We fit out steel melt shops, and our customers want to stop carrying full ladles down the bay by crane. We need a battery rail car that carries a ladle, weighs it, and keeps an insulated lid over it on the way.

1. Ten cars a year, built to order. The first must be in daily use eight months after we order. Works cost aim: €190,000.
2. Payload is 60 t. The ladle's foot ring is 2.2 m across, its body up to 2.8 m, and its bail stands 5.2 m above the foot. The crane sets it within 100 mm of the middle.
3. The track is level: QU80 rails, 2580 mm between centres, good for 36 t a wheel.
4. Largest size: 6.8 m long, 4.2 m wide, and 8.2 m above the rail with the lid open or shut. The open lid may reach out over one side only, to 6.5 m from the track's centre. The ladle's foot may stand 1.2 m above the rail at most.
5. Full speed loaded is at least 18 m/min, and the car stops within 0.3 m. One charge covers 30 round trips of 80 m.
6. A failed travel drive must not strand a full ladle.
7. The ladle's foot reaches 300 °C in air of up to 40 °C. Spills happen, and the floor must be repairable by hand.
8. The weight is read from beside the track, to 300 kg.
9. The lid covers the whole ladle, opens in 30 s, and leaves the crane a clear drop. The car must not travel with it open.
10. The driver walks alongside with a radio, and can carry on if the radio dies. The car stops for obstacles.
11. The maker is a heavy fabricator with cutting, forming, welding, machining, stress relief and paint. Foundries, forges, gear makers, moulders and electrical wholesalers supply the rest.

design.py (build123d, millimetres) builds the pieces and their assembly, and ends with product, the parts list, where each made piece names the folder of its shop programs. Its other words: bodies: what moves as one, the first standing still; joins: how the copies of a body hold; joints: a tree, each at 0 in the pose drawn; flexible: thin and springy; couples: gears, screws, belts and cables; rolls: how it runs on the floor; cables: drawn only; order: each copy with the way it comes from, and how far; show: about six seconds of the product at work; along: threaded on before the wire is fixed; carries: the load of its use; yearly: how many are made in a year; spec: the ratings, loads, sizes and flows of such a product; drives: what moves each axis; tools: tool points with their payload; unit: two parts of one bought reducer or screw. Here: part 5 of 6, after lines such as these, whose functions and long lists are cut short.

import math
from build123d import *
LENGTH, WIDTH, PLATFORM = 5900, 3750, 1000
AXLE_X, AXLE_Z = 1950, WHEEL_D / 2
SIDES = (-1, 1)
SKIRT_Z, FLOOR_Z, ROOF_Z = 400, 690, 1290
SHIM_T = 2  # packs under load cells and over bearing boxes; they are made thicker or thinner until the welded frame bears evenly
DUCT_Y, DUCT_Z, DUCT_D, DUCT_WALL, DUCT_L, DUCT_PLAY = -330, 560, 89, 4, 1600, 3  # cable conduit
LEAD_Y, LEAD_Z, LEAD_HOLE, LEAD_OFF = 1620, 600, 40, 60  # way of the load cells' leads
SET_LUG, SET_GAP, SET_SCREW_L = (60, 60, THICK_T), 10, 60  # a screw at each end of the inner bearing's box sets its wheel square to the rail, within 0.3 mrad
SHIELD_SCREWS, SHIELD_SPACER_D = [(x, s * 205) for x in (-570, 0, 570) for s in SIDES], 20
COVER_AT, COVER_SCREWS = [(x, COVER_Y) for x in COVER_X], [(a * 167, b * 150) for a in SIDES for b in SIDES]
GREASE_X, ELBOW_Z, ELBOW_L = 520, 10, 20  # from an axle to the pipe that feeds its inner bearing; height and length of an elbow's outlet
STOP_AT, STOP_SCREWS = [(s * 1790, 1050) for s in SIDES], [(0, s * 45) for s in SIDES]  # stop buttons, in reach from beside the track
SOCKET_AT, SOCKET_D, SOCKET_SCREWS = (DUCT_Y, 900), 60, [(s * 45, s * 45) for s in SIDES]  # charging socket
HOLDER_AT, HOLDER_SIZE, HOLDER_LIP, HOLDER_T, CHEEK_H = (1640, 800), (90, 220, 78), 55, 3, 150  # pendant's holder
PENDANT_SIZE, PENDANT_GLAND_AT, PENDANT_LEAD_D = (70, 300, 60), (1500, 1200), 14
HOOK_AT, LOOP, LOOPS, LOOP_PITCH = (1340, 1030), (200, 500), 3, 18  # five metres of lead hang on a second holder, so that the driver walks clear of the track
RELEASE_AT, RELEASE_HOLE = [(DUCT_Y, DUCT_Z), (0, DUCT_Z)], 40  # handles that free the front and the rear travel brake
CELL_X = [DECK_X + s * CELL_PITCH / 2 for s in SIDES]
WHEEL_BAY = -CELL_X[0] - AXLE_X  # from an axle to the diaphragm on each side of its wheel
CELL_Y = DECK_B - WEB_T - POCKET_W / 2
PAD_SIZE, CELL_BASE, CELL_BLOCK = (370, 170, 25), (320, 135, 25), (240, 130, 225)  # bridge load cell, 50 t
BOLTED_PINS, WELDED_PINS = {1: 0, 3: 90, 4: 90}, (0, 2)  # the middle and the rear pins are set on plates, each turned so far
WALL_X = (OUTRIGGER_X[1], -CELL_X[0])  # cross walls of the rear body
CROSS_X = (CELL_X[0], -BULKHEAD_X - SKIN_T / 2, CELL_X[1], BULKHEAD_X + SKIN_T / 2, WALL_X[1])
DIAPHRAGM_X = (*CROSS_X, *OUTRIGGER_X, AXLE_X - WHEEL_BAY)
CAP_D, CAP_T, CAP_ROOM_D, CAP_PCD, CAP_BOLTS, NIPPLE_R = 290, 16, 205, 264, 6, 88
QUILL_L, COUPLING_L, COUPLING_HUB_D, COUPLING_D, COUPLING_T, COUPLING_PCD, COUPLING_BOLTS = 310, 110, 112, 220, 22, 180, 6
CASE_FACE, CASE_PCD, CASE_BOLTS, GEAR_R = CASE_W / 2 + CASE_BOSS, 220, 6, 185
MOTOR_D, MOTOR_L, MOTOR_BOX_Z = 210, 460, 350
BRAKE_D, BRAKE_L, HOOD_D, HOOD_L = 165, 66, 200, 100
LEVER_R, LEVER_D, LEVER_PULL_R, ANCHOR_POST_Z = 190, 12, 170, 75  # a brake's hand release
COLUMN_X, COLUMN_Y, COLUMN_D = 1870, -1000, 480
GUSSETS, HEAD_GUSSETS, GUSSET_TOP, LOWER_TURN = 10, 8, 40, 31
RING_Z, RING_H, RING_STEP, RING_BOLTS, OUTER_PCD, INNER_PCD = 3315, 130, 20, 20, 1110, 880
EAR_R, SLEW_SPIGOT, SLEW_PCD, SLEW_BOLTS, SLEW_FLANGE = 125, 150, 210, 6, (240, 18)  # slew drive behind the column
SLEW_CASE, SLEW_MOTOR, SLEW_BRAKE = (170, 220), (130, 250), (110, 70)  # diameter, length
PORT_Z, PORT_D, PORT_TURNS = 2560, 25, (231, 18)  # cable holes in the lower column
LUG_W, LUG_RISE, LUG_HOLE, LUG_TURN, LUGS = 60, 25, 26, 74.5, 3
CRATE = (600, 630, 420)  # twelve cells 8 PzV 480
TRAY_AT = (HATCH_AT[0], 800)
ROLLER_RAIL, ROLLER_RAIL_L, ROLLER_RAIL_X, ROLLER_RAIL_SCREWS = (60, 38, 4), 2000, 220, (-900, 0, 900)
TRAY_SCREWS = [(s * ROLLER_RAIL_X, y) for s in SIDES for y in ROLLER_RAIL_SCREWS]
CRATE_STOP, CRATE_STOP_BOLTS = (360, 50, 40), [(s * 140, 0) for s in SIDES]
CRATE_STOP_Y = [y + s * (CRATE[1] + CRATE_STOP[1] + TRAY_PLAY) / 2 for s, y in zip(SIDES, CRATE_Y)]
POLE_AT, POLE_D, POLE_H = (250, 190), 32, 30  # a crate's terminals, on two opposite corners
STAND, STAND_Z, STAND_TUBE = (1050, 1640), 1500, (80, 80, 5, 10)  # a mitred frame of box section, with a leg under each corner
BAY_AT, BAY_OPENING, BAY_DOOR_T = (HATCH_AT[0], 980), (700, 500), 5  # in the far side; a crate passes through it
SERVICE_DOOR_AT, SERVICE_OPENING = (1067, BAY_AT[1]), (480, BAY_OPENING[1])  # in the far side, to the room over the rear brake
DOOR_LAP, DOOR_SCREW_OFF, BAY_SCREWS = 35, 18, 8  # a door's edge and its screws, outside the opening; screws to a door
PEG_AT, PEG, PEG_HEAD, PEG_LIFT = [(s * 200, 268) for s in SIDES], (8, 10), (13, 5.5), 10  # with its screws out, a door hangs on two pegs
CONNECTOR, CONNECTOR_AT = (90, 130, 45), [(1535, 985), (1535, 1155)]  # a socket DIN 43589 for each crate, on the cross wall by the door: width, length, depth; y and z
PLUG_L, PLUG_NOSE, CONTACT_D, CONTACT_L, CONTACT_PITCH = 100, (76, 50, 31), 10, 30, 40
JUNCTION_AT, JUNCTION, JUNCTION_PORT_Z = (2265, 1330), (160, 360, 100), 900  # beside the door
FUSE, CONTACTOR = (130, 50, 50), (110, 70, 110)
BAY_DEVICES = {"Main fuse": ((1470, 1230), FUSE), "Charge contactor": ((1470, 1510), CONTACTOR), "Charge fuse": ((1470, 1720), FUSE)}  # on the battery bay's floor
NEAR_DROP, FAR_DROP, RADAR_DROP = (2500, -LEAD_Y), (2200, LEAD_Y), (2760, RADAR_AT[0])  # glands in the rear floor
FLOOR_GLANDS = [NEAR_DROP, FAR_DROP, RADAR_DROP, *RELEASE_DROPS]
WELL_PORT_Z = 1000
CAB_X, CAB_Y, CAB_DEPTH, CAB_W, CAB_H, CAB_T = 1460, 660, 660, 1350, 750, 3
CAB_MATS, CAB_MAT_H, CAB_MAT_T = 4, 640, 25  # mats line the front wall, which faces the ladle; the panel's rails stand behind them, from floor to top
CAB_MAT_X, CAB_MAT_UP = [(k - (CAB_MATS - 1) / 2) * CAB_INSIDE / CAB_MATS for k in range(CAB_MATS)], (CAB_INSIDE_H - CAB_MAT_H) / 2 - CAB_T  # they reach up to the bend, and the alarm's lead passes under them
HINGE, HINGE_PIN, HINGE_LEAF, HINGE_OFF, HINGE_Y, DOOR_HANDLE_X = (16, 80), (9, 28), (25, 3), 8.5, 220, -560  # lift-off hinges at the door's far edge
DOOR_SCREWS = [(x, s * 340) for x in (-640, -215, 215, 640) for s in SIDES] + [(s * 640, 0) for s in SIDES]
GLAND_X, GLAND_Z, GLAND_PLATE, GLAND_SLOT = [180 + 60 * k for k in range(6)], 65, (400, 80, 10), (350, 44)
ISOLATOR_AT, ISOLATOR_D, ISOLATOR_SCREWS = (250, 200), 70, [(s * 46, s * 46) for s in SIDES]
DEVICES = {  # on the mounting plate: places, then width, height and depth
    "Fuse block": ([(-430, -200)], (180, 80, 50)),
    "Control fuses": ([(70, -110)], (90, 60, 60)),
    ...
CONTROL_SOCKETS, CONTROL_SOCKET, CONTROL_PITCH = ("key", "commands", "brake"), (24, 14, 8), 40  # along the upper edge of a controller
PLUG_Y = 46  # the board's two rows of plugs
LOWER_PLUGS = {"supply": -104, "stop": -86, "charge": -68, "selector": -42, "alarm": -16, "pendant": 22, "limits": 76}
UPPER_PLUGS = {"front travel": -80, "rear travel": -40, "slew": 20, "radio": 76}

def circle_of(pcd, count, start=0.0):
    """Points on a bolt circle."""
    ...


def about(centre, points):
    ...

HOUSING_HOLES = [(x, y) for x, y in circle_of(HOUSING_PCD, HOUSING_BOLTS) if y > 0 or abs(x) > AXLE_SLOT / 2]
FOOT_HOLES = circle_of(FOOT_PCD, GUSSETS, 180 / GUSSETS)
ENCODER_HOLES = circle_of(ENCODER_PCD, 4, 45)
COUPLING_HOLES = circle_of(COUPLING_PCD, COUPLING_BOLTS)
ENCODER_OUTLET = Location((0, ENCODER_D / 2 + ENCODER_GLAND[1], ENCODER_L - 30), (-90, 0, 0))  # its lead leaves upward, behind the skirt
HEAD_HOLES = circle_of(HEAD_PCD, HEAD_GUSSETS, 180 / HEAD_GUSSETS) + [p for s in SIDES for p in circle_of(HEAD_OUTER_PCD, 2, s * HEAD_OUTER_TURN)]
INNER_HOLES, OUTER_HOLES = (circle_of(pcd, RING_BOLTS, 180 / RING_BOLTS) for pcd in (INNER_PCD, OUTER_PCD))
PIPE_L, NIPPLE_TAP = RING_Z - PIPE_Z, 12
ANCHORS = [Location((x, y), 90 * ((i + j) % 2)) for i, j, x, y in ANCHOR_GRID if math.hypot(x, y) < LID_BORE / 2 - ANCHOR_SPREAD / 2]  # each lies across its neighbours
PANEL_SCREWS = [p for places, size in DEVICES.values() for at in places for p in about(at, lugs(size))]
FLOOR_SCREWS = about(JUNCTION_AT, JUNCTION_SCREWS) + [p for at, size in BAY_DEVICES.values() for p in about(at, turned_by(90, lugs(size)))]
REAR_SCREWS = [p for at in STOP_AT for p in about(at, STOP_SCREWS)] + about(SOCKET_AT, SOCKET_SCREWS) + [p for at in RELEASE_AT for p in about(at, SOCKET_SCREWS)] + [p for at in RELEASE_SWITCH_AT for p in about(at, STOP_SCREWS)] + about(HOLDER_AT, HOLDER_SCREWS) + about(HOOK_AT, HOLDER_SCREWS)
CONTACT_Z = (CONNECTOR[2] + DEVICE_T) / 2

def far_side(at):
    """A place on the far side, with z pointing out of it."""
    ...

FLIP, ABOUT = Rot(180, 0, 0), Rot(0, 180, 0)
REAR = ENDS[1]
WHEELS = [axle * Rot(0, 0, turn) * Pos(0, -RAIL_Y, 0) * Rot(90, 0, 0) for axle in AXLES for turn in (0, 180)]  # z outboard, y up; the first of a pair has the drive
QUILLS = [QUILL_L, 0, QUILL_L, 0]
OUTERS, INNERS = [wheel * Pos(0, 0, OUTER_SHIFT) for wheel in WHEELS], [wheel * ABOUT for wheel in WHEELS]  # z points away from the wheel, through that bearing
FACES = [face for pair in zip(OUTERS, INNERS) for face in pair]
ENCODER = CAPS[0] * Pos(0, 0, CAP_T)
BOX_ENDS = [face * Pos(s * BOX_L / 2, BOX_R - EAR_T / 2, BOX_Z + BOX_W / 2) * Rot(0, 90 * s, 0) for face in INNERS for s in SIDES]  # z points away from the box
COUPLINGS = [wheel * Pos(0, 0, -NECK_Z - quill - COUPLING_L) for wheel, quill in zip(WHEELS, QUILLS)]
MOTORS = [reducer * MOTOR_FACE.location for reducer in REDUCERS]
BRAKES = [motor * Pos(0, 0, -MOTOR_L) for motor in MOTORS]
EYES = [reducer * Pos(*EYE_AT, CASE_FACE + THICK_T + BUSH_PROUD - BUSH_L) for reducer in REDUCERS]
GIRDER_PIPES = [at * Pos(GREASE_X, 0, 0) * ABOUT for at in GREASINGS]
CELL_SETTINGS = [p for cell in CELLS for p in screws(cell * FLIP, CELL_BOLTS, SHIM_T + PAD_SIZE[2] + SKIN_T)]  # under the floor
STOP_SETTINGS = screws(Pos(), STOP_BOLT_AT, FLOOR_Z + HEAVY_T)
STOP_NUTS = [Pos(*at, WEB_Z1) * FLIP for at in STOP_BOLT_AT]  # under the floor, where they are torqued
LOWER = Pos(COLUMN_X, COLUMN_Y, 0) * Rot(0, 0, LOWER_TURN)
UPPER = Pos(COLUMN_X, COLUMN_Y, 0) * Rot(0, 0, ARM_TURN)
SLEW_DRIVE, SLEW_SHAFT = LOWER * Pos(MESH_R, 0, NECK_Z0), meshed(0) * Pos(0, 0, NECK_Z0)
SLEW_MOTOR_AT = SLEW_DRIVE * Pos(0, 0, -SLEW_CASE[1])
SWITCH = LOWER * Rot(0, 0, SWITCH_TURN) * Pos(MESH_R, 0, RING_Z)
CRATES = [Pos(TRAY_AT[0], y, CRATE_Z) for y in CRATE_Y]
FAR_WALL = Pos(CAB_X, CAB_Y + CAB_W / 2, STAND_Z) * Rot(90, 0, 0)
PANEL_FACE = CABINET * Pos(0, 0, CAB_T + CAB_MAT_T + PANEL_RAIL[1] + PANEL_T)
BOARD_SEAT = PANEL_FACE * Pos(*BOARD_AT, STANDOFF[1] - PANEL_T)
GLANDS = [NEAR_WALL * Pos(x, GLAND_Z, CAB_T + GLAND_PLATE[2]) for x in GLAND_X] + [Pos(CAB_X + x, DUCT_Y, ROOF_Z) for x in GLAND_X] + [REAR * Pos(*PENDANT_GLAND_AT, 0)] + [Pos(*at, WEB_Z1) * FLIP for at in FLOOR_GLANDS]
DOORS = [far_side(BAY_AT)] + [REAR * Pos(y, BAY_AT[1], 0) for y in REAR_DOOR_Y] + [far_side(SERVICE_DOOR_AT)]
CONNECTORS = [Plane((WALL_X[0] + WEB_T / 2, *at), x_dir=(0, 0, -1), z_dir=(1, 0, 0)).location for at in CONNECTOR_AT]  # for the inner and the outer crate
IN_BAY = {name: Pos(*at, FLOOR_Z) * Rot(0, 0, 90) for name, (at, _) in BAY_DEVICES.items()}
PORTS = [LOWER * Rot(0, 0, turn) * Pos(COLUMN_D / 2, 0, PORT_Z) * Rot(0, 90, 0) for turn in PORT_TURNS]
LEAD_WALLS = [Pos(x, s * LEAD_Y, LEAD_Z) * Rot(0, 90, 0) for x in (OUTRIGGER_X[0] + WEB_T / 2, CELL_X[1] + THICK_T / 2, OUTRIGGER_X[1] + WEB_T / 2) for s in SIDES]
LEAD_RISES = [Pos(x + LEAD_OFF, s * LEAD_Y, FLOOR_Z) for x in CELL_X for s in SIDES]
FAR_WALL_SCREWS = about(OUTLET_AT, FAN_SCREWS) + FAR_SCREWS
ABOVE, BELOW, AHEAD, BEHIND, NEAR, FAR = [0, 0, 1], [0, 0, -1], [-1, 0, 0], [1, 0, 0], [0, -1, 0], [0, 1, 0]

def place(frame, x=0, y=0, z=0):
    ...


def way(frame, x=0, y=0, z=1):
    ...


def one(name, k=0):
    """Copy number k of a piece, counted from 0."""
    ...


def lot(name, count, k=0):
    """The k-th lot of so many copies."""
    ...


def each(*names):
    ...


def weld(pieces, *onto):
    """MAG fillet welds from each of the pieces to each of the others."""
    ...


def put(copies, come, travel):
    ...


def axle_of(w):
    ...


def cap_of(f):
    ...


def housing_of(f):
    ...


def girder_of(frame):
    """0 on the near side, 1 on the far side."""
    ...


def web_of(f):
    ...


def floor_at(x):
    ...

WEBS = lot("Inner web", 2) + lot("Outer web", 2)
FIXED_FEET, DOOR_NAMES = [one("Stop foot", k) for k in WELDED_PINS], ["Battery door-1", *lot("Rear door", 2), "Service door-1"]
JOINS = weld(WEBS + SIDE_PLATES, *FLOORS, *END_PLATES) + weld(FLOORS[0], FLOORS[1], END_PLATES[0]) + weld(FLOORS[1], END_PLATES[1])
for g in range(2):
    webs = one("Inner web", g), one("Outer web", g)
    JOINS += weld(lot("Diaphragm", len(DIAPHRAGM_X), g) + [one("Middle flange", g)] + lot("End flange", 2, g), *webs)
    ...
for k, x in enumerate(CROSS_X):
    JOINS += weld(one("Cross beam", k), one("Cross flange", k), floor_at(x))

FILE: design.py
for k in range(4):
    JOINS += weld(lot("Pad rib", 2, k), one("Cell bracket", k), "Front floor-1")
for w, wheel in enumerate(WHEELS):
    ends = [lot("Diaphragm", len(DIAPHRAGM_X), girder_of(wheel))[DIAPHRAGM_X.index(round(wheel.position.X + s * WHEEL_BAY))] for s in SIDES]
    JOINS += weld(one("Axle seat", w), web_of(2 * w + 1), *ends) + weld(one("Seat cheek", w), one("Axle seat", w), floor_at(wheel.position.X), *ends) + weld(lot("Setting lug", 2, w), one("Axle seat", w))
    JOINS += weld(one("Web doubler", w), web_of(2 * w))
JOINS += weld("Conduit-1", "Cross beam-2", "Cross beam-4") + weld(lot("Cell pad", 4) + lot("Lifting lug", 2) + FIXED_FEET + ["Bulkhead-1"], "Front floor-1")
JOINS += [j for k in range(5) for j in weld(one("Deck stop", k), one("Stop foot", k))] + weld(lot("Tow lug", 2), "Rear plate-1")
JOINS += [j for n, k in enumerate(BOLTED_PINS) for j in weld(one("Stop foot", k), one("Stop plate", n))]
JOINS += [j for w in range(4) for j in weld(one("Grease pipe", w + 1), web_of(2 * w), web_of(2 * w + 1))]
JOINS += [j for k, door in enumerate(DOOR_NAMES) for j in weld(lot("Door handle", 2, k), door)] + weld(lot("Holder cheek", 2), "Pendant holder-1")
JOINS += weld(each("Bulkhead", "Rear plate", "Column seat", "Coaming"), "Roof-1") + weld("Battery tray-1", "Rear floor-1", *lot("Stop block", 2))
JOINS += weld("Hatch rim-1", "Hatch plate-1") + [["Hatch plate-1", "Coaming-1", "rests"], ["Pendant-1", "Pendant holder-1", "rests"]]
JOINS += [[crate, rail, "rests"] for crate in lot("Battery", 2) for rail in lot("Roller rail", 2)]
JOINS += [[one("Battery plug", k), one("Battery socket", k), "press"] for k in range(2)]  # the sprung contacts grip
# stand
STAND_RAILS = ["Stand end-1", "Stand back-1", "Stand end-2", "Stand front-1"]
JOINS += weld(each("Stand front", "Stand back") + lot("Stand bearer", 2), *lot("Stand end", 2))
JOINS += [j for k in range(4) for j in weld(one("Stand leg", k), STAND_RAILS[k - 1], STAND_RAILS[k], one("Stand foot", k))]
# deck
JOINS += weld(lot("Deck web", 4) + lot("Deck beam", 5) + lot("Deck stub", 4) + lot("Deck side", 2) + lot("Deck end", 2) + lot("Rim side", 2) + lot("Rim end", 2) + lot("Rim gusset", 8) + lot("Cell saddle", 4) + lot("Lifting boss", 4), "Deck plate-1")
for g in range(2):
    JOINS += weld(lot("Deck rib", 5, g) + lot("Cell saddle", 2, g) + [one("Deck flange", g)] + lot("Deck side", 2), *lot("Deck web", 2, g))
    JOINS += weld(lot("Deck beam", 5), one("Deck web", 1 + g)) + weld(lot("Deck stub", 2, g), one("Deck web", 3 * g), one("Deck end", g))
    JOINS += weld(one("Deck end", g), *lot("Deck side", 2)) + weld(one("Rim end", g), *lot("Rim side", 2))
    JOINS += weld(lot("Rim gusset", 2, g), one("Rim end", g)) + weld(lot("Rim gusset", 2, 2 + g), one("Rim side", g))
JOINS += weld(["Stop socket-1"] + lot("Guide socket", 2), "Deck end-1") + weld(["Stop socket-2", "Stop socket-3"], "Deck end-2")
JOINS += [[one(upper, k), one(lower, k), "rests"] for upper, lower in (("Cell saddle", "Cell insulator"), ("Cell insulator", "Load cell")) for k in range(4)]
JOINS += [["Deck lining-1", "Deck insulation-1", "rests"], ["Deck insulation-1", "Deck plate-1", "rests"]]
# column, arm and lid
JOINS += weld("Lower tube-1", "Foot flange-1", "Neck flange-1") + weld(lot("Foot gusset", GUSSETS), "Lower tube-1", "Foot flange-1") + weld(lot("Neck gusset", GUSSETS), "Lower tube-1", "Neck flange-1")
JOINS += weld("Upper tube-1", "Turning flange-1", "Head flange-1") + weld(lot("Ring gusset", GUSSETS), "Upper tube-1", "Turning flange-1") + weld(lot("Head gusset", HEAD_GUSSETS), "Upper tube-1", "Head flange-1")
JOINS += weld(lot("Slew stop", 2) + ["Grease pipe-1"], "Neck flange-1") + weld("Slew stop-3", "Turning flange-1") + weld("Column cap-1", "Head flange-1") + weld("Pipe stay-1", "Lower tube-1", "Grease pipe-1")
JOINS += weld(lot("Arm beam", 3), "Arm foot-1", *lot("Arm end", 2))
JOINS += [j for name, count in (("Arm spacer", 4), ("Arm tie", 6)) for k in range(count) for j in weld(one(name, k), "Arm beam-2", one("Arm beam", 2 * (k % 2)))]
JOINS += weld(["Lid skirt-1"] + lot("Lid bar", 3) + lot("Lining anchor", len(ANCHORS)), "Lid plate-1") + weld(lot("Lid lug", LUGS), "Lid skirt-1")
JOINS += [[dowel, plate, "press"] for dowel, plate in zip(lot("Dowel", 3), each("Roof", "Neck flange", "Head flange"))]
# cabinet
JOINS += weld(each("Near wall", "Far wall", "Door frame") + lot("Panel rail", 3), "Cabinet shell-1") + weld("Door frame-1", "Near wall-1", "Far wall-1") + weld("Gland plate-1", "Near wall-1")
JOINS += weld(lot("Hinge pin", 2), "Door frame-1") + weld(lot("Hinge socket", 2) + ["Cabinet handle-1"], "Door-1")
JOINS += [[standoff, "Mounting panel-1", "press"] for standoff in lot("Standoff", 6)] + [["Grommet-1", "Cabinet shell-1", "snap"]]
JOINS += [[mat, "Cabinet shell-1", "glue"] for mat in lot("Cabinet mat", CAB_MATS)]  # with silicate adhesive, for 1000 C

# bushes for cables
BUSHED = lot("Front outrigger", 2) + lot("Cell bracket", 4)[1::2] + lot("Rear outrigger", 2) + ["Front floor-1"] * len(LEAD_RISES)
JOINS += [[one("Lead bush", k), plate, "press"] for k, plate in enumerate(BUSHED)]
JOINS += [[bush, "Conduit-1", "press"] for bush in lot("Conduit bush", 2)] + [[bush, "Lower tube-1", "press"] for bush in lot("Port bush", 2)]
# wheelsets
for w in range(4):
    JOINS += [[part, axle_of(w), "press"] for part in [one("Wheel", w), one("Coupling hub", w), *lot("Bearing inner ring", 2, w)]] + [[clip, axle_of(w), "snap"] for clip in lot("Circlip", 2, w)]
    JOINS += weld(one("Tube flange", w), one("Cross tube", w // 2)) + [[one("Cap seal", w), one("Seal cap", w), "press"]]
JOINS += [[one("Box seal", f), housing_of(f), "press"] for f in range(8)] + [["Drive pin-1", seat, "press"] for seat in each("Drive axle", "Encoder bush")]
JOINS += [j for g in range(2) for j in ([one("Torque bush", g), one("Torque eye", g), "press"], *weld(one("Torque eye", g), one("Torque arm", g)))]


def turning(g):
    """What turns with the front (0) or the rear (1) axle."""
    twos = [c for name in ("Wheel", "Wheel key", "Hub key", "Wheel spacer", "Coupling hub", "Coupling sleeve", "Tube flange") for c in lot(name, 2, g)]
    ones = [one(name, g) for name in ("Drive axle", "Plain axle", "Reducer key", "Cross tube", "Reducer output")]
    return twos + ones + lot("Bearing inner ring", 4, g) + lot("Circlip", 4, g) + lot("Coupling bolt", 2 * COUPLING_BOLTS, g) + ([] if g else each("Drive pin", "Encoder shaft", "Encoder bush"))


SWING = each("Toothed slewing ring", "Turning flange", "Upper tube", "Head flange", "Column cap", "Arm foot", "Lid plate", "Lid skirt", "Lid lining") + ["Slew stop-3", "Dowel-3"] + [
    c for name, count in (("Ring gusset", GUSSETS), ("Head gusset", HEAD_GUSSETS), ("Outer ring washer", RING_BOLTS), ("Outer ring bolt", RING_BOLTS), ("Head washer", len(HEAD_HOLES)), ("Head bolt", len(HEAD_HOLES)), ("Arm beam", 3), ("Arm spacer", 4),
                          ("Arm end", 2), ("Arm tie", 6), ("Lid washer", 6), ("Lid bolt", 6), ("Lid bar", 3), ("Lid lug", LUGS), ("Lining anchor", len(ANCHORS))) for c in lot(name, count)]


# ---------------------------------------------------------------- order of assembly
# Screws of M16 to M24 are grade 10.9, with nuts of class 10, and are torqued, on washers of 300 HV and faces masked from paint; every screw that has no lock nut goes in with thread locker.
# Each column is welded and stress-relieved, and only then are its flanges faced, flat to 0.15, and drilled. Rooms without a door are painted before they are closed.
def group(name, steps):
    return {"group": name, "steps": steps}


def all_round(copies, frame, points, lift, clear):
    """One after the other: in toward the frame's axis from so far outside, then along it to its place."""
    moves = [[way(frame, z=lift), way(frame, x * clear / math.hypot(x, y), y * clear / math.hypot(x, y), 0)] for x, y in points]
    return [{"put": [copy], "path": path if lift else path[1:]} for copy, path in zip(copies, moves)]


def gussets(name, frame, count=GUSSETS):
    return all_round(lot(name, count), frame, circle_of(COLUMN_D, count), 0, 400)


def bolted(name, frame, points, lift, clear):
    """The washers of a flange, and then its bolts."""
    return all_round(lot(f"{name} washer", len(points)), frame, points, 10, clear) + all_round(lot(f"{name} bolt", len(points)), frame, points, lift, clear)


def through_door(copies, points, lift, door=BAY_AT):
    """One after the other: in through a door of the far side, across to its place, and down."""
    moves = [[[0, 0, lift], [door[0] - x, 0, 0], [0, WIDTH - y, 0]] for x, y in points]
    return [{"put": [copy], "path": [move for move in path if any(move)]} for copy, path in zip(copies, moves)]


def crate_stop(k):
    at = (TRAY_AT[0], CRATE_STOP_Y[k])
    return through_door([one("Crate stop", k)], [at], 20) + through_door(lot("Crate stop bolt", 2, k), about(at, CRATE_STOP_BOLTS), 90)


def covered(k, door):
    return through_door([one("Service cover", k), *lot("Cover screw", 4, k)], about(COVER_AT[k], [(0, 0), *COVER_SCREWS]), 130, door)


def hung(k):
    """A door of the chassis goes over its pegs, drops onto them, and is screwed shut."""
    out = way(DOORS[k])
    return [put(lot("Door peg", 2, k), out, 20), group(f"door {k + 1}", [{"put": [DOOR_NAMES[k]]}, put(lot("Door handle", 2, k), out, 20)]),
            {"put": [f"@door {k + 1}"], "path": [[0, 0, PEG_LIFT], way(DOORS[k], z=60)]}, put(lot("Bay screw", BAY_SCREWS, k), out, 30)]


def seated(w):
    """A seat gets its lugs, which are then tapped. It is welded to the web from both sides before the cheek closes the beam."""
    return [group(f"seat {w + 1}", [{"put": [one("Axle seat", w)]}, put(lot("Setting lug", 2, w), BELOW, 20)]), put(f"@seat {w + 1}", BELOW, 450),
            {"put": [one("Seat cheek", w)], "path": [way(INNERS[w], z=-60), [0, 0, -620]]}]


def set_square(k):
    """A setting screw with its lock nut. One of each pair stays locked when the wheelset is dropped, and keeps the setting."""
    return [group(f"setting screw {k + 1}", [{"put": [one("Setting screw", k)]}, put(one("Setting nut", k), way(BOX_ENDS[k], z=-1), SET_SCREW_L)]),
            {"put": [f"@setting screw {k + 1}"], "path": [way(BOX_ENDS[k], z=40), [0, 0, -480]]}]


def bolted_stop(n, k):
    return [group(f"deck stop {k + 1}", [{"put": [one("Stop plate", n)]}, put(one("Stop foot", k), ABOVE, 30), put(one("Deck stop", k), ABOVE, 50)]), put(f"@deck stop {k + 1}", ABOVE, 650)]


def housed(f):
    """A box or a housing gets its seal and its bearing."""
    out = way(FACES[f])
    return group(f"bearing {f + 1}", [{"put": [housing_of(f)]}, put(one("Box seal", f), out, 100), put([one("Bearing outer ring", f), one("Bearing inner ring", f)], out, 100)])


def behind_skirt(copies, frame, out):
    """Up between the girder and the skirt, and then so far inward to its place."""
    return {"put": copies, "path": [way(frame, z=out), [0, 0, -620]]}


def outer_bearing(w):
    """With the axle lifted into its slot, the housing goes into the doubler's bore, as a sleeve presses the bearing onto the journal."""
    f, wheel = 2 * w, WHEELS[w]
    return [housed(f), behind_skirt([f"@bearing {f + 1}"], wheel, 110), behind_skirt(lot("Housing bolt", len(HOUSING_HOLES), w), wheel, 120), behind_skirt([one("Circlip", f)], wheel, 60),
            behind_skirt([cap_of(f)], wheel, 60), behind_skirt(lot("Cap bolt", CAP_BOLTS, f) + [one("Grease nipple", w)], wheel, 60)]


def wheel_unit(w):
    """A wheel on its stub axle, with the inner bearing in its box."""
    wheel, inboard, f = WHEELS[w], way(WHEELS[w], z=-1), 2 * w + 1
    steps = [{"put": [axle_of(w)]}, *[put("Drive pin-1", way(wheel), 40)] * (w == 0), put(one("Wheel key", w), ABOVE, 40), put(one("Wheel", w), inboard, 800), put(one("Wheel spacer", w), inboard, 700),
             housed(f), put(f"@bearing {f + 1}", inboard, 700), put(one("Circlip", f), inboard, 600),
             group(f"cap {f + 1}", [{"put": [cap_of(f)]}, put(one("Cap seal", w), way(wheel), 40)]), put(f"@cap {f + 1}", inboard, 600), put(lot("Cap bolt", CAP_BOLTS, f) + [one("Grease elbow", w)], inboard, 50)]
    if QUILLS[w]:
        g, back, out = w // 2, way(MOTORS[w // 2], z=-1), way(wheel)
        steps += [group(f"drive {g + 1}", [
            {"put": [one(name, g) for name in ("Reducer housing", "Reducer output", "Reducer input", "Motor stator", "Motor rotor", "Brake magnet", "Brake disc", "Brake hood")]}, put(lot("Motor bolt", 4, g), back, 50),
            group(f"torque arm {g + 1}", [{"put": [one("Torque arm", g)]}, put(one("Torque eye", g), inboard, 40), put(one("Torque bush", g), out, 110)]),
            put(f"@torque arm {g + 1}", out, 130), put(lot("Torque arm bolt", CASE_BOLTS, g), out, 60)]),
            put(one("Reducer key", g), ABOVE, 40), put(f"@drive {g + 1}", inboard, 500)]
    return group(f"wheel unit {w + 1}", steps + [put(one("Hub key", w), ABOVE, 40), put([one("Coupling hub", w), one("Coupling sleeve", w)], inboard, 130)])


def wheelset(g):
    a, b = 2 * g, 2 * g + 1
    tube = group(f"tube {g + 1}", [{"put": [one("Cross tube", g)]}, put(one("Tube flange", a), way(WHEELS[a]), 40), put(one("Tube flange", b), way(WHEELS[b]), 40)])
    return [group(f"wheelset {g + 1}", [tube, {"put": [f"@tube {g + 1}"]}] + [
        step for w in (a, b) for step in (wheel_unit(w), put(f"@wheel unit {w + 1}", way(WHEELS[w]), 50), *all_round(lot("Coupling bolt", COUPLING_BOLTS, w), COUPLINGS[w] * FLIP, COUPLING_HOLES, 60, 700))]
        + [put(lot("Box shim", 2, g), ABOVE, 220)]),
        put(f"@wheelset {g + 1}", BELOW, 700), put(lot("Box washer", 4, g), BELOW, 450), put(lot("Box bolt", 4, g), BELOW, 450), *outer_bearing(a), *outer_bearing(b),
        *[step for k in range(4 * g, 4 * g + 4) for step in set_square(k)],
        *[{"put": [one(name, g)], "path": [way(EYES[g], z=-450), [0, 0, -600]]} for name in ("Torque washer", "Torque bolt")]]


SETTING_WASHERS = lot("Setting washer", len(CELL_SETTINGS + STOP_SETTINGS))
CHASSIS = [
    {"put": ["Front floor-1"]}, put("Rear floor-1", BEHIND, 50), put(WEBS, BELOW, 100), put(lot("Diaphragm", 2 * len(DIAPHRAGM_X)), BELOW, 620),
    *[step for w in range(4) for step in seated(w)], *[put(one("Web doubler", w), way(wheel), 50) for w, wheel in enumerate(WHEELS)],
    put(lot("Cross beam", len(CROSS_X)), BELOW, 620), put("Conduit-1", BEHIND, DUCT_L + 50),
    *[put(one("Grease pipe", w + 1), way(pipe), PIPE_L + 20) for w, pipe in enumerate(GIRDER_PIPES)], put("Torque boss-1", FAR, 60), put("Torque boss-2", NEAR, 60),
    *[put([one("Front outrigger", g), one("Rear outrigger", g), *lot("Cell bracket", 2, g)], out, 400) for g, out in enumerate((NEAR, FAR))], *[put(lot("Jack pad", 2, g), out, 400) for g, out in enumerate((NEAR, FAR))], put(lot("Pad rib", 8), BELOW, 620),
    put(lot("Middle flange", 2) + lot("End flange", 4), BELOW, 50), put(lot("Cross flange", len(CROSS_X)), BELOW, 50), put("Near side-1", NEAR, 60), put("Far side-1", FAR, 60), put("Front plate-1", AHEAD, 50), put("Rear plate-1", BEHIND, 50),
    put(lot("Sweeper guide", 4, 0), AHEAD, 50), put(lot("Sweeper guide", 4, 1) + lot("Tow lug", 2), BEHIND, 50),
    put(["Bulkhead-1", "Battery tray-1"] + lot("Cross wall", 2) + lot("Cell pad", 4) + lot("Lifting lug", 2) + FIXED_FEET, ABOVE, 620), put(lot("Well wall", 2) + lot("Stop block", 2) + [one("Deck stop", k) for k in WELDED_PINS], ABOVE, 620),
    put("Column seat-1", ABOVE, 60), put("Roof-1", ABOVE, 50), put("Coaming-1", ABOVE, 50)]
DECK_STEPS = [
    {"put": ["Deck plate-1"]}, put(lot("Deck web", 4) + lot("Lifting boss", 4), BELOW, 50), put(lot("Cell saddle", 4), BELOW, 280), put(lot("Deck rib", 10), BELOW, 280),
    put(lot("Deck beam", 5) + lot("Deck stub", 4), BELOW, 300), put(lot("Deck flange", 2), BELOW, 50),
    put(lot("Deck side", 2), BELOW, 300), put(lot("Deck end", 2), BELOW, 300), put(lot("Stop socket", 3) + lot("Guide socket", 2), BELOW, 50),
    put(lot("Rim side", 2), ABOVE, 50), put(lot("Rim end", 2), ABOVE, 250), put(lot("Rim gusset", 8), ABOVE, 250)]
STAND_STEPS = [
    {"put": ["Stand end-1"]}, put(each("Stand front", "Stand back") + lot("Stand bearer", 2), FAR, 100), put("Stand end-2", FAR, 100), put(lot("Stand leg", 4), BELOW, 20), put(lot("Stand foot", 4), BELOW, 20)]
LOWER_STEPS = [
    {"put": ["Foot flange-1"]}, put("Lower tube-1", ABOVE, 50), put("Neck flange-1", ABOVE, 50), put(lot("Slew stop", 2), ABOVE, 100), *gussets("Foot gusset", LOWER), *gussets("Neck gusset", LOWER * FLIP),
    put("Grease pipe-1", BELOW, 50), put("Pipe stay-1", BELOW, 100), *[put(one("Port bush", k), way(port), 30) for k, port in enumerate(PORTS)]]
UPPER_STEPS = [
    {"put": ["Turning flange-1"]}, put("Slew stop-3", BELOW, 50), put("Upper tube-1", ABOVE, 50), put("Head flange-1", ABOVE, 50), put("Column cap-1", ABOVE, 20), *gussets("Ring gusset", UPPER), *gussets("Head gusset", UPPER * FLIP, HEAD_GUSSETS)]
ARM_STEPS = [
    {"put": ["Arm foot-1"]}, put(lot("Arm beam", 3), ABOVE, 50), put(lot("Arm spacer", 4) + lot("Arm tie", 6), ABOVE, 300), put(lot("Arm end", 2), ABOVE, 300)]
LID_STEPS = [
    {"put": ["Lid plate-1"]}, put("Lid skirt-1", BELOW, 70), put(lot("Lid bar", 3), ABOVE, 60), put(lot("Lining anchor", len(ANCHORS)), BELOW, 250), put(lot("Lid lug", LUGS), ABOVE, 300),
    {"put": ["Lid lining-1"], "in_place": "poured"}]
PANEL_STEPS = [
    {"put": ["Mounting panel-1"]}, put(lot("Standoff", 6), AHEAD, 20), put([c for name, (places, _) in DEVICES.items() for c in lot(name, len(places))] + ["Interlock board-1"], BEHIND, 30),
    put(lot("Device screw", len(PANEL_SCREWS)) + lot("Board screw", 6), BEHIND, 20)]
CABINET_STEPS = [
    {"put": ["Cabinet shell-1"]}, put(lot("Panel rail", 3), BEHIND, 700), put("Near wall-1", NEAR, 20), put("Far wall-1", FAR, 20), put("Door frame-1", BEHIND, 20), put("Gland plate-1", NEAR, 20), put(lot("Hinge pin", 2), BEHIND, 20),
    *[{"put": [one("Cabinet mat", k)], "path": [[0, CAB_MAT_X[1] - CAB_MAT_X[k], -CAB_MAT_UP], [700, 0, 0]]} for k in (3, 2, 0, 1)],  # in through the widest gap between the rails, and then aside
    put("Grommet-1", AHEAD, 15), group("panel", PANEL_STEPS), put("@panel", BEHIND, 700), put(lot("Panel bolt", 6), BEHIND, 30),
    put(["Filter fan-1"] + lot("Cable gland", 6), NEAR, 120), put(lot("Fan screw", 4), NEAR, 20), put(each("Outlet filter", "Isolator", "Aerial"), FAR, 120), put(lot("Far wall screw", len(FAR_WALL_SCREWS)), FAR, 20),
    *[{"put": nuts, "path": [[0, -120 * s, 0], [700, 0, 0]]} for s, nuts in zip(SIDES, (lot("Wall nut", 4), lot("Wall nut", 4 + len(FAR_WALL_SCREWS))[4:]))]]
ORDER = CHASSIS + [{"put": [bush], "path": [[120 * s, 0, 0], [0, 0, -620]]} for s, bush in zip(SIDES, lot("Conduit bush", 2))]
ORDER += [{"put": lot("Lead bush", len(LEAD_WALLS)), "path": [[150, 0, 0], [0, 0, -640]]}, put(lot("Lead bush", len(BUSHED))[len(LEAD_WALLS):], ABOVE, 30)]
ORDER += [put(lot("Cable gland", len(GLANDS))[-len(FLOOR_GLANDS):], BELOW, 30)]
ORDER += [{"put": [one("Grease elbow", 4 + w)], "path": [way(pipe, z=-30), [0, 0, -450]]} for w, pipe in enumerate(GIRDER_PIPES)] + wheelset(0) + wheelset(1)
ORDER += [behind_skirt([one("Grease nipple", 4 + w)], wheel, 150) for w, wheel in enumerate(WHEELS)]
ORDER += [behind_skirt(each("Encoder housing", "Encoder shaft", "Encoder bush"), ENCODER, 40), put(lot("Encoder screw", len(ENCODER_HOLES)), NEAR, 130)]
for e, out in enumerate((AHEAD, BEHIND)):
    ORDER += [put(lot("Sweeper plate", 2, e), out, 50), put(lot("Sweeper washer", 8, e), out, 50), put(lot("Sweeper bolt", 8, e) + lot("Sweeper blade", 2, e), out, 50), put(lot("Blade clamp", 2, e), out, 30), put(lot("Blade bolt", 4, e), out, 50),
              put([one("Radar housing", e), one("Radar lens", e)], out, 120), put(lot("Radar screw", 4, e), out, 40)]
ORDER += [
    group("holder", [{"put": ["Pendant holder-1"]}, put("Holder cheek-1", NEAR, 20), put("Holder cheek-2", FAR, 20)]), put("@holder", BEHIND, 60),
    put(lot("Stop station", 2) + lot("Stop button", 2) + lot("Release switch", 2), BEHIND, 30), put(["Charging socket-1", *lot("Release handle", 2), "Pendant holder-2", "Cable gland-13"], BEHIND, 60), put(lot("Rear screw", len(REAR_SCREWS)), BEHIND, 20), put("Pendant-1", ABOVE, 250),
    put(each("Weight display", "Control station"), FAR, 140), put(lot("Side screw", 8), FAR, 30),
    *[step for n, k in enumerate(BOLTED_PINS) for step in bolted_stop(n, k)], put(SETTING_WASHERS[len(CELL_SETTINGS):], ABOVE, 60), put(lot("Stop plate bolt", len(STOP_SETTINGS)), ABOVE, 80),
    put(lot("Stop plate washer", len(STOP_NUTS)), BELOW, 700), put(lot("Stop plate nut", len(STOP_NUTS)), BELOW, 700),
    put("Heat mat-1", ABOVE, 30), put(lot("Shield spacer", len(SHIELD_SCREWS)), ABOVE, 30), put("Heat shield-1", ABOVE, 30), put(lot("Shield screw", len(SHIELD_SCREWS)), ABOVE, 30),
    *through_door(each("Junction box", *BAY_DEVICES) + lot("Floor screw", len(FLOOR_SCREWS)), [JUNCTION_AT, *[at for at, _ in BAY_DEVICES.values()], *FLOOR_SCREWS], 130),
    *through_door(lot("Battery socket", 2) + lot("Socket screw", 4), 6 * [(WALL_X[0], CONNECTOR_AT[0][0])], 0), *covered(0, SERVICE_DOOR_AT), *covered(1, BAY_AT),
    *through_door(lot("Roller rail", 2) + lot("Rail screw", len(TRAY_SCREWS)), about(TRAY_AT, [(s * ROLLER_RAIL_X, 0) for s in SIDES] + TRAY_SCREWS), 110),
    *crate_stop(0), *[put(crate, FAR, WIDTH) for crate in lot("Battery", 2)], *crate_stop(1), put(lot("Cable gland", 6, 1), ABOVE, 30),
    {"put": lot("Battery plug", 2), "path": [[0, PLUG_NOSE[1] + CONTACT_L + 5, 0], [BAY_AT[0] - WALL_X[0], 0, 0], [0, 600, 0]]}, *[step for k in range(len(DOORS)) for step in hung(k)],
    group("hatch", [{"put": ["Hatch plate-1"]}, put("Hatch rim-1", BELOW, 30)]), put("@hatch", ABOVE, 220),
    group("stand", STAND_STEPS), put("@stand", ABOVE, 120), put(lot("Stand screw", 4), ABOVE, 250), put("Alarm-1", ABOVE, 30), put(lot("Alarm screw", 2), ABOVE, 20),
    group("cabinet", CABINET_STEPS), put("@cabinet", ABOVE, 150), put(lot("Cabinet bolt", 4), ABOVE, 30), put("Door gasket-1", BEHIND, 20), put(lot("Door spacer", len(DOOR_SCREWS)), BEHIND, 20),
    group("cabinet door", [{"put": ["Door-1"]}, put(lot("Hinge socket", 2), FAR, 20), put("Cabinet handle-1", BEHIND, 20)]), {"put": ["@cabinet door"], "path": [[0, 0, HINGE_PIN[1] + 4], [40, 0, 0]]}, put(lot("Door screw", len(DOOR_SCREWS)), BEHIND, 20),
    put(lot("Cell shim", 4), ABOVE, 50), put(lot("Load cell", 4), ABOVE, 50), put(SETTING_WASHERS[:len(CELL_SETTINGS)], BELOW, 700), put(lot("Cell bolt", len(CELL_SETTINGS)), BELOW, 700),
    put(lot("Cell insulator", 4), ABOVE, 50), group("deck", DECK_STEPS), put("@deck", ABOVE, 600),
    put(lot("Lifting plug", 4), ABOVE, 250), put("Deck insulation-1", ABOVE, 250), put("Deck lining-1", ABOVE, 250), *[put(copies, BELOW, 700) for copies in (lot("Keeper stud", 4), lot("Keeper nut", 4), lot("Keeper", 4), lot("Keeper nut", 4, 1))],
    put("Dowel-1", ABOVE, 50), group("lower column", LOWER_STEPS), put("@lower column", ABOVE, 50), *bolted("Foot", LOWER, FOOT_HOLES, 250, 400), put("Grease nipple-9", BELOW, 20), put("Dowel-2", ABOVE, 120),
    put(each("Inner slewing ring", "Toothed slewing ring"), ABOVE, 120), *bolted("Inner ring", LOWER * FLIP, INNER_HOLES, 140, 500),
    put(each("Slew reducer", "Slew output", "Slew stator", "Slew rotor", "Slew brake magnet", "Slew brake disc"), BELOW, 200), put(lot("Slew drive bolt", SLEW_BOLTS), BELOW, 700),
    put("Pinion key-1", way(SLEW_SHAFT, y=1, z=0), 12), put("Slew pinion-1", ABOVE, 130), put("Pinion washer-1", ABOVE, 20), put("Pinion bolt-1", ABOVE, 50),
    put(each("Limit switch", "Switch pinion"), way(SWITCH, x=1, z=0), 100), put(lot("Switch bolt", 2), BELOW, 40),
    group("upper column", UPPER_STEPS), put("@upper column", ABOVE, 120), *bolted("Outer ring", UPPER, OUTER_HOLES, 140, 300), put("Dowel-3", ABOVE, 50),
    group("arm", ARM_STEPS), put("@arm", ABOVE, 50), *bolted("Head", UPPER * FLIP, HEAD_HOLES, 90, 300), group("lid", LID_STEPS), put("@lid", BELOW, 100), put(lot("Lid washer", 6), ABOVE, 300), put(lot("Lid bolt", 6), ABOVE, 300)]


# ---------------------------------------------------------------- cables
def cable(d, *corners, finish="black rubber", bend=4):
    """A cable along straight runs, with bends of so many diameters at the corners."""
    points = [Vector(*p) for p in corners]
    runs = [b - a for a, b in zip(points, points[1:])]
    through = []
    for k, (start, run) in enumerate(zip(points, runs)):
        along, lead = run.normalized(), min(bend * d, run.length / 2)
        ends = [start + along * (lead if k else 0), start + run - along * (lead if k < len(runs) - 1 else 0)]
        through += [["frame", [round(v, 1) for v in p], [round(v, 4) for v in along]] for p in (ends if (ends[1] - ends[0]).length > 1 else ends[:1])]
    return {"d": d, "finish": finish, "through": through}


def terminal(name, k=0, of=1, copy=0, out=0):
    """The k-th of a device's terminals along its lower edge, or a point so far in front of it."""
    places, (width, height, depth) = DEVICES[name]
    return place(PANEL_FACE, places[copy][0] + (k - (of - 1) / 2) * width / of, places[copy][1] + 20 - height / 2, depth + 18 * (name in POWER) + out)


def link(d, a, b, out, finish="black rubber"):
    """A wire on the mounting panel, from one terminal to another."""
    front = max(a[0], b[0]) + out
    return cable(d, a, (front, *a[1:]), (front, *b[1:]), b, finish=finish, bend=3.5)

def control(name, copy=0, socket=None):
    """The small plug at the upper edge of a power device, or one of a controller's three."""
    places, (_, height, depth) = DEVICES[name]
    x, rise = ((CONTROL_SOCKETS.index(socket) - 1) * CONTROL_PITCH, CONTROL_SOCKET[2]) if socket else (0, 0)
    return place(PANEL_FACE, places[copy][0] + x, places[copy][1] + height / 2 - 10, depth + rise)


def board_plug(name):
    return place(BOARD_SEAT, *((LOWER_PLUGS[name], -PLUG_Y) if name in LOWER_PLUGS else (UPPER_PLUGS[name], PLUG_Y)), 14)


def down_from_cabinet(k, start):
    """From a terminal through the k-th gland of the cabinet, in a loop to the k-th gland of the roof."""
    x, z = CAB_X + GLAND_X[k], STAND_Z + GLAND_Z
    return [start, (x, *start[1:]), (x, start[1], z), (x, DUCT_Y, z)]


def contact(crate, s, y=-CONNECTOR[1] / 2):
    """Where the positive (1) or the negative (-1) lead leaves a crate's socket, or that line at another place."""
    return place(CONNECTORS[crate], -s * CONTACT_PITCH / 2, y, CONTACT_Z)


def flying_lead(crate, s):
    """From a crate's plug in a slack bow, back beside the crates, and up to its pole. It rides out on the crate."""
    start, pole = contact(crate, s, CONNECTOR[1] / 2 + PLUG_L), Vector(place(CRATES[crate], s * POLE_AT[0], s * POLE_AT[1], CRATE[2] + POLE_H / 2))
    bow, z, turn = start[1] + BOW, start[2], Vector(start[0] + BOW, pole.Y + 200, pole.Z)
    ramp = [(turn.X, turn.Y + 420, z), (turn.X, turn.Y + 160, turn.Z)] if abs(turn.Z - z) > 1 else []
    return cable(20, start, (start[0], bow, z), (turn.X, bow, z), *ramp, tuple(turn), tuple(pole + (turn - pole).normalized() * POLE_D / 2), finish="red rubber" if s > 0 else "black rubber")


def stud(name, s):
    width, height, depth = BAY_DEVICES[name][1]
    return place(IN_BAY[name], s * width / 4, 20 - height / 2, depth + 18)


def over(point, z):
    return (point[0], point[1], z)


POWER = ("Fuse block", "Control fuses", "Main contactor", "Travel controller", "Slew controller")
CONTROLLERS = (("Travel controller", 0), ("Travel controller", 1), ("Slew controller", 0))
ROOF_X = [CAB_X + x for x in GLAND_X]
HIGH_Z, BOX_TOP = 1250, FLOOR_Z + JUNCTION[2]  # leads that cross the crates' way lie at this level
WALL_LANE, BOW = contact(0, 1)[0], 120  # the car's battery leads run along the cross wall
MOTOR_ENTRY = [place(motor, 0, MOTOR_D / 2 + 35, -MOTOR_BOX_Z) for motor in MOTORS]
ISOLATOR_STUDS = [place(FAR_WALL, ISOLATOR_AT[0] + s * 20, ISOLATOR_AT[1], 90) for s in SIDES]
SLEW_PORT, SWITCH_PORT = LOWER * Rot(0, 0, PORT_TURNS[1]), LOWER * Rot(0, 0, PORT_TURNS[0])
LIGHT = "grey rubber"


def from_junction(dx, dy):
    """Out of the junction box's lid."""
    return (JUNCTION_AT[0] + dx, JUNCTION_AT[1] + dy, BOX_TOP)


def cell_lead(k):
    """From the junction box down through the rear floor, and forward behind the skirt to a load cell."""
    x, side, off = CELL_X[k // 2], SIDES[k % 2], 5 * SIDES[k // 2]
    if side > 0:
        start = from_junction(-30, 150 + off)
        way_down = [start, over(start, 860 + off), (FAR_DROP[0], LEAD_Y + off, 860 + off), (FAR_DROP[0], LEAD_Y + off, LEAD_Z)]
    else:
        way_down = [*to_rear_room(4 * off, -22, NEAR_DROP[0]), (NEAR_DROP[0], 1100, FLOOR_Z + 50 + off), (NEAR_DROP[0], -LEAD_Y + off, FLOOR_Z + 80 + off), (NEAR_DROP[0], -LEAD_Y + off, LEAD_Z)]
    y, top = side * LEAD_Y + off, FLOOR_Z + PAD_SIZE[2] + SHIM_T + 12
    return cable(8, *way_down, (x + LEAD_OFF, y, LEAD_Z), (x + LEAD_OFF, y, top), (x + LEAD_OFF, side * (CELL_Y - CELL_BASE[1] / 2), top), finish=LIGHT)


def encoder_lead():
    """Beside the near load cells' leads, and down to the front axle."""
    x, z, outlet = NEAR_DROP[0] + 8, LEAD_Z - 9, place(ENCODER * ENCODER_OUTLET)
    return cable(7, *to_rear_room(-34, -14, x), (x, 1100, FLOOR_Z + 66), (x, -LEAD_Y, FLOOR_Z + 96), (x, -LEAD_Y, z), (outlet[0] + 150, -LEAD_Y, z), over(outlet, z), outlet, finish=LIGHT)


def to_rear_room(dy, dz, x=2550):
    """From the junction box through the rear cross wall."""
    start = from_junction(-dz, dy)
    return [start, over(start, JUNCTION_PORT_Z + dz), (x, start[1], JUNCTION_PORT_Z + dz)]


def stop_lead(k):
    """Along the cross wall under the roof, clear of the doors."""
    run, (y, z) = to_rear_room(36 * SIDES[k], 0, 2460), STOP_AT[k]
    return cable(8, *run, over(run[-1], HIGH_Z), (run[-1][0], 0.95 * y, HIGH_Z), (2880, 0.95 * y, HIGH_Z), (2880, y, z), place(REAR, y, z), finish=LIGHT)


def side_lead(fitting, d, dy, dz):
    at, _, body = fitting
    return cable(d, *to_rear_room(dy, dz, 2480), place(far_side(at), z=-body[2] - 150), place(far_side(at), z=-body[2]), finish=LIGHT)


def pendant_lead():
    """Out through its gland, in loops over the hook, and into the pendant's head."""
    x, top = HOOK_AT[0], HOOK_AT[1] + HOLDER_T + PENDANT_LEAD_D / 2 + 0.5
    low = lambda k: top - LOOP[1] + 30 * k
    corners = [(*PENDANT_GLAND_AT, 110), (PENDANT_GLAND_AT[0], low(0), LOOP_PITCH)]
    for k in range(LOOPS):
        out = LOOP_PITCH * (k + 1)
        corners += [(x - LOOP[0] / 2, low(k), out), (x - LOOP[0] / 2, top, out), (x + LOOP[0] / 2, top, out), (x + LOOP[0] / 2, low(k + 1), out + LOOP_PITCH)]
    rise, out, head = HOLDER_AT[0] - HOLDER_SIZE[0], LOOP_PITCH * (LOOPS + 1), HOLDER_AT[1] + HOLDER_T + PENDANT_SIZE[1]
    corners += [(rise, low(LOOPS), out), (rise, HIGH_Z, out), (HOLDER_AT[0], HIGH_Z, 42), (HOLDER_AT[0], head, 42)]
    return cable(PENDANT_LEAD_D, *to_rear_room(0, 32), (2750, *PENDANT_GLAND_AT), *[place(REAR, *p) for p in corners])


def release_cable(g):
    """A Bowden cable from a travel brake's lever to its own handle on the rear plate."""
    lever, free = (place(BRAKES[g], 0, LEVER_PULL_R, -z) for z in ((BRAKE_L + LEVER_D) / 2, 200))
    y, z = DUCT_Y - 25 * (1 - g), DUCT_Z - 25 * g
    return cable(8, lever, free, (free[0], y, z), (2500, y, z), (2800, *RELEASE_AT[g]), place(REAR, *RELEASE_AT[g]), bend=12)


def grease_hose(at):
    """From a girder's pipe to the inner bearing, with a slack bow."""
    xs, sags = (ELBOW_L, 80, GREASE_X / 2, GREASE_X - 80, GREASE_X - ELBOW_L), (0, 0, 30, 0, 0)
    return cable(6, *[over(place(at, x, 0, ELBOW_Z), AXLE_Z + NIPPLE_R - sag) for x, sag in zip(xs, sags)])


# Supply rails and what hangs on them (nothing is joined to the chassis, and nothing takes mains):
#   48 V, 480 Ah from the two crates, each on flying leads to its own plug by the door. The sockets put them in series, through the 300 A fuse beside them, the isolator
#     and two main contactors in series to the fuse block, on 95 mm2 leads. With both plugs drawn, every lead of the car is dead.
#   48 V, 80 A from the charging socket, on 25 mm2 leads, through a fuse of 100 A, the charge contactor and the main fuse to the battery's sockets.
#     A pilot bridge in the charger's plug pulls that contactor in, so the open socket is dead; its break contact takes every command away while the plug is in.
#   48 V: two travel controllers, fused 125 A, each to its 5 kW motor (120 A rated, 180 A for ten seconds) on 2 x 35 mm2 of silicone cable for 180 C.
#   48 V: slew controller, fused 25 A, to the 0.75 kW motor (19 A rated, 29 A for ten seconds) on 2 x 6 mm2.
#     Each motor cable has two more cores for the 24 V brake (2.1 A, slew 1 A) on the controller's brake output, and two for the thermistor on which the controller trips.
#   48 V from behind the isolator and ahead of the contactors, through the control fuses: 10 A to the converter; 10 A to the three controllers' key sockets, from which they run
#     their logic and charge their capacitors to the battery's voltage before the contactors close; 2 A, with a negative of its own, by the terminal block, the signal cable
#     and the junction box to the battery gauge in the control station. At 30 % of charge the gauge's contact sounds the alarm.
#   24 V, 12 A from the converter: safety relay, and through it the brakes (5.2 A); interlock board, three coils of 0.5 A, alarm 0.8 A, receiver, weighing transmitter, weight display, fan, encoder and radars.
#   Both contacts of each stop (two on the rear plate, control station, pendant, receiver) lie in the safety relay's two channels.
#   Each release handle's switch has its first contact in the board's commands to that drive's controller, so a drive gets none while its brake is latched off.
#     The second contacts of both lie in series in the loop for full speed, so the other drive only creeps. The third sounds the alarm.
#   The relay has six contacts, each of two force-guided ones in series: one for each contactor's coil, one for the board's commands, and one for each controller's brake socket.
#     A brake output has no other supply, so the brakes close when the relay opens, whatever the controller does. It closes only on the reset button and with both contactors' mirror contacts closed.
#   The key selector gives the commands to the pendant or to the radio, never to both. Set to the pendant, it switches the receiver off and bridges the receiver's stop contacts.
#   Load cells go to the weighing transmitter, which sends the weight to the display by RS-485. They, the radars, limit switch, release switches, pendant and control station go by the junction box, the signal cable and the terminal block.
#   Two cams end the slew. The other two, each with a contact of its own, close only with the lid shut: one lies in the forward loop with the front radar, one in the reverse loop with the rear radar.
#   The encoder on the front axle goes by the junction box, the signal cable and the terminal block to the front travel controller, which holds the speed by it whatever the ladle weighs.
#   The car creeps at 3 m/min. The second step of a button asks for 20 m/min, and gets it only while both radars' far zones are clear and neither travel brake is latched off.
# A cable of several cores ends on one terminal here, and its ties and the edge strips of the large openings are left out
CABLES = [
    *[flying_lead(crate, s) for crate in range(2) for s in SIDES],
    cable(20, contact(1, 1), (WALL_LANE, stud("Main fuse", 1)[1], contact(1, 1)[2]), over(stud("Main fuse", 1), 900), stud("Main fuse", 1), finish="red rubber"),
    cable(20, ISOLATOR_STUDS[0], (ISOLATOR_STUDS[0][0], 1050, ISOLATOR_STUDS[0][2]), (ROOF_X[0], 850, STAND_Z + GLAND_Z), (ROOF_X[0], DUCT_Y, STAND_Z + GLAND_Z), (ROOF_X[0], DUCT_Y, 1000),
          (stud("Main fuse", -1)[0], DUCT_Y, 1000), over(stud("Main fuse", -1), 1000), stud("Main fuse", -1)),
    cable(20, *down_from_cabinet(1, terminal("Travel controller", 0, 4)), *[(x, DUCT_Y, contact(0, -1)[2]) for x in (ROOF_X[1], WALL_LANE)], contact(0, -1)),
    cable(20, contact(0, 1), contact(0, 1, -200), contact(1, -1, -200), contact(1, -1)),
    cable(25, *down_from_cabinet(2, terminal("Travel controller", 3, 4)), (ROOF_X[2], DUCT_Y, DUCT_Z), (-950, DUCT_Y, DUCT_Z), (MOTOR_ENTRY[0][0], -500, MOTOR_ENTRY[0][2]), (MOTOR_ENTRY[0][0], MOTOR_ENTRY[0][1] + 60, MOTOR_ENTRY[0][2])),
    cable(25, *down_from_cabinet(3, terminal("Travel controller", 3, 4, 1)), (ROOF_X[3], DUCT_Y, DUCT_Z), (MOTOR_ENTRY[1][0], 300, MOTOR_ENTRY[1][2]), (MOTOR_ENTRY[1][0], MOTOR_ENTRY[1][1] - 60, MOTOR_ENTRY[1][2])),
    cable(16, *down_from_cabinet(4, terminal("Slew controller", 3, 4)), (ROOF_X[4], DUCT_Y, WELL_PORT_Z), (ROOF_X[4], COLUMN_Y, WELL_PORT_Z), (ROOF_X[4], COLUMN_Y, PORT_Z - 300), place(SLEW_PORT, 0, 0, PORT_Z), place(SLEW_PORT, 420, 0, PORT_Z),
          place(SLEW_MOTOR_AT, 80, 0, -500), place(SLEW_MOTOR_AT, 85, 0, 30 - SLEW_MOTOR[1])),
    cable(20, *down_from_cabinet(5, terminal("Terminal block", 0, 8)), (ROOF_X[5], DUCT_Y, 1100), (JUNCTION_AT[0] + 40, DUCT_Y, 1100), over(from_junction(40, -90), 1100), from_junction(40, -90), finish=LIGHT),
    cable(11, place(REAR, SOCKET_AT[0] + 12, SOCKET_AT[1], -40), (2300, DUCT_Y + 12, SOCKET_AT[1]), (2150, DUCT_Y - 70, 850), (WALL_LANE, DUCT_Y - 70, 850), (WALL_LANE, 1640, 850),
          over(stud("Charge fuse", 1), 850), stud("Charge fuse", 1), finish="red rubber"),
    cable(11, stud("Charge fuse", -1), over(stud("Charge fuse", -1), 910), over(stud("Charge contactor", 1), 910), stud("Charge contactor", 1), finish="red rubber"),
    cable(11, stud("Charge contactor", -1), over(stud("Charge contactor", -1), 900), (1435, 1280, 880), over(stud("Main fuse", -1), 860), stud("Main fuse", -1), finish="red rubber"),
    cable(6, *to_rear_room(0, -4, 2600), (2600, DUCT_Y, SOCKET_AT[1] + 18), place(REAR, SOCKET_AT[0], SOCKET_AT[1] + 18, -40), finish=LIGHT),
    cable(8, from_junction(-55, 90), over(from_junction(-55, 90), HIGH_Z - 10), place(IN_BAY["Charge contactor"], 0, 22, HIGH_Z - 10 - FLOOR_Z), place(IN_BAY["Charge contactor"], 0, 22, CONTACTOR[2]), finish=LIGHT),
    cable(11, place(REAR, SOCKET_AT[0] - 12, SOCKET_AT[1], -40), (2300, DUCT_Y - 12, SOCKET_AT[1]), (2150, DUCT_Y - 90, 920), (WALL_LANE, DUCT_Y - 90, 920), (WALL_LANE, 1300, 920), contact(0, -1)),
    cable(20, terminal("Main contactor", 1, 2, 1), (ISOLATOR_STUDS[1][0] + 60, *terminal("Main contactor", 1, 2, 1)[1:]), (ISOLATOR_STUDS[1][0], 1050, ISOLATOR_STUDS[1][2]), ISOLATOR_STUDS[1], finish="red rubber"),
    link(20, terminal("Main contactor", 0, 2, 1), terminal("Main contactor", 1, 2), 150, "red rubber"),
    link(20, terminal("Main contactor", 0, 2), terminal("Fuse block", 0, 4), 150, "red rubber"),
    *[link(14, terminal("Fuse block", 1 + k, 4), terminal("Travel controller", 1, 4, k), 60 + 20 * k, "red rubber") for k in range(2)],
    link(14, terminal("Travel controller", 0, 4, 0), terminal("Travel controller", 0, 4, 1), 130),
    link(8, terminal("Fuse block", 3, 4), terminal("Slew controller", 1, 4), 100, "red rubber"),
    link(8, terminal("Travel controller", 0, 4, 1), terminal("Slew controller", 0, 4), 55),
    link(6, terminal("Main contactor", 1, 2, 1), terminal("Control fuses", 0, 4), 45, "red rubber"),
    *[link(6, terminal("Control fuses", 1, 4), control(*unit, "key"), out, "red rubber") for unit, out in zip(CONTROLLERS, (135, 175, 75))],
    link(6, terminal("Control fuses", 2, 4), terminal("Converter", 1, 4), 60, "red rubber"),
    link(6, terminal("Control fuses", 3, 4), terminal("Terminal block", 12, 24), 45, "red rubber"),
    link(6, terminal("Converter", 0, 4), terminal("Terminal block", 11, 24), 40),
    link(6, terminal("Slew controller", 0, 4), terminal("Converter", 0, 4), 30),
    link(6, terminal("Converter", 3, 4), terminal("Terminal block", 7, 8), 30, LIGHT),
    *[link(6, terminal("Terminal block", 4 + k, 24), board_plug(name), 150 + 8 * k, LIGHT) for k, name in enumerate(LOWER_PLUGS) if name != "stop"],
    link(8, terminal("Terminal block", 3, 24), terminal("Safety relay", 3, 8), 190, LIGHT),
    link(6, terminal("Radio receiver", 0, 4), terminal("Safety relay", 6, 8), 60, LIGHT),
    link(6, terminal("Safety relay", 7, 8), board_plug("stop"), 45, LIGHT),
    *[link(6, control("Safety relay"), control("Main contactor", k), 75 + 15 * k, LIGHT) for k in range(2)],
    *[link(6, terminal("Safety relay", n, 8), control(*unit, "brake"), out, LIGHT) for unit, n, out in zip(CONTROLLERS, (1, 5, 4), (45, 55, 70))],
    link(8, terminal("Terminal block", 5, 8), terminal("Weighing transmitter"), 50, LIGHT),
    link(8, terminal("Radio receiver"), board_plug("radio"), 40, LIGHT),
    *[link(8, board_plug(plug), control(*unit, "commands"), 50 + 10 * k, LIGHT) for k, (plug, unit) in enumerate(zip(UPPER_PLUGS, CONTROLLERS))],
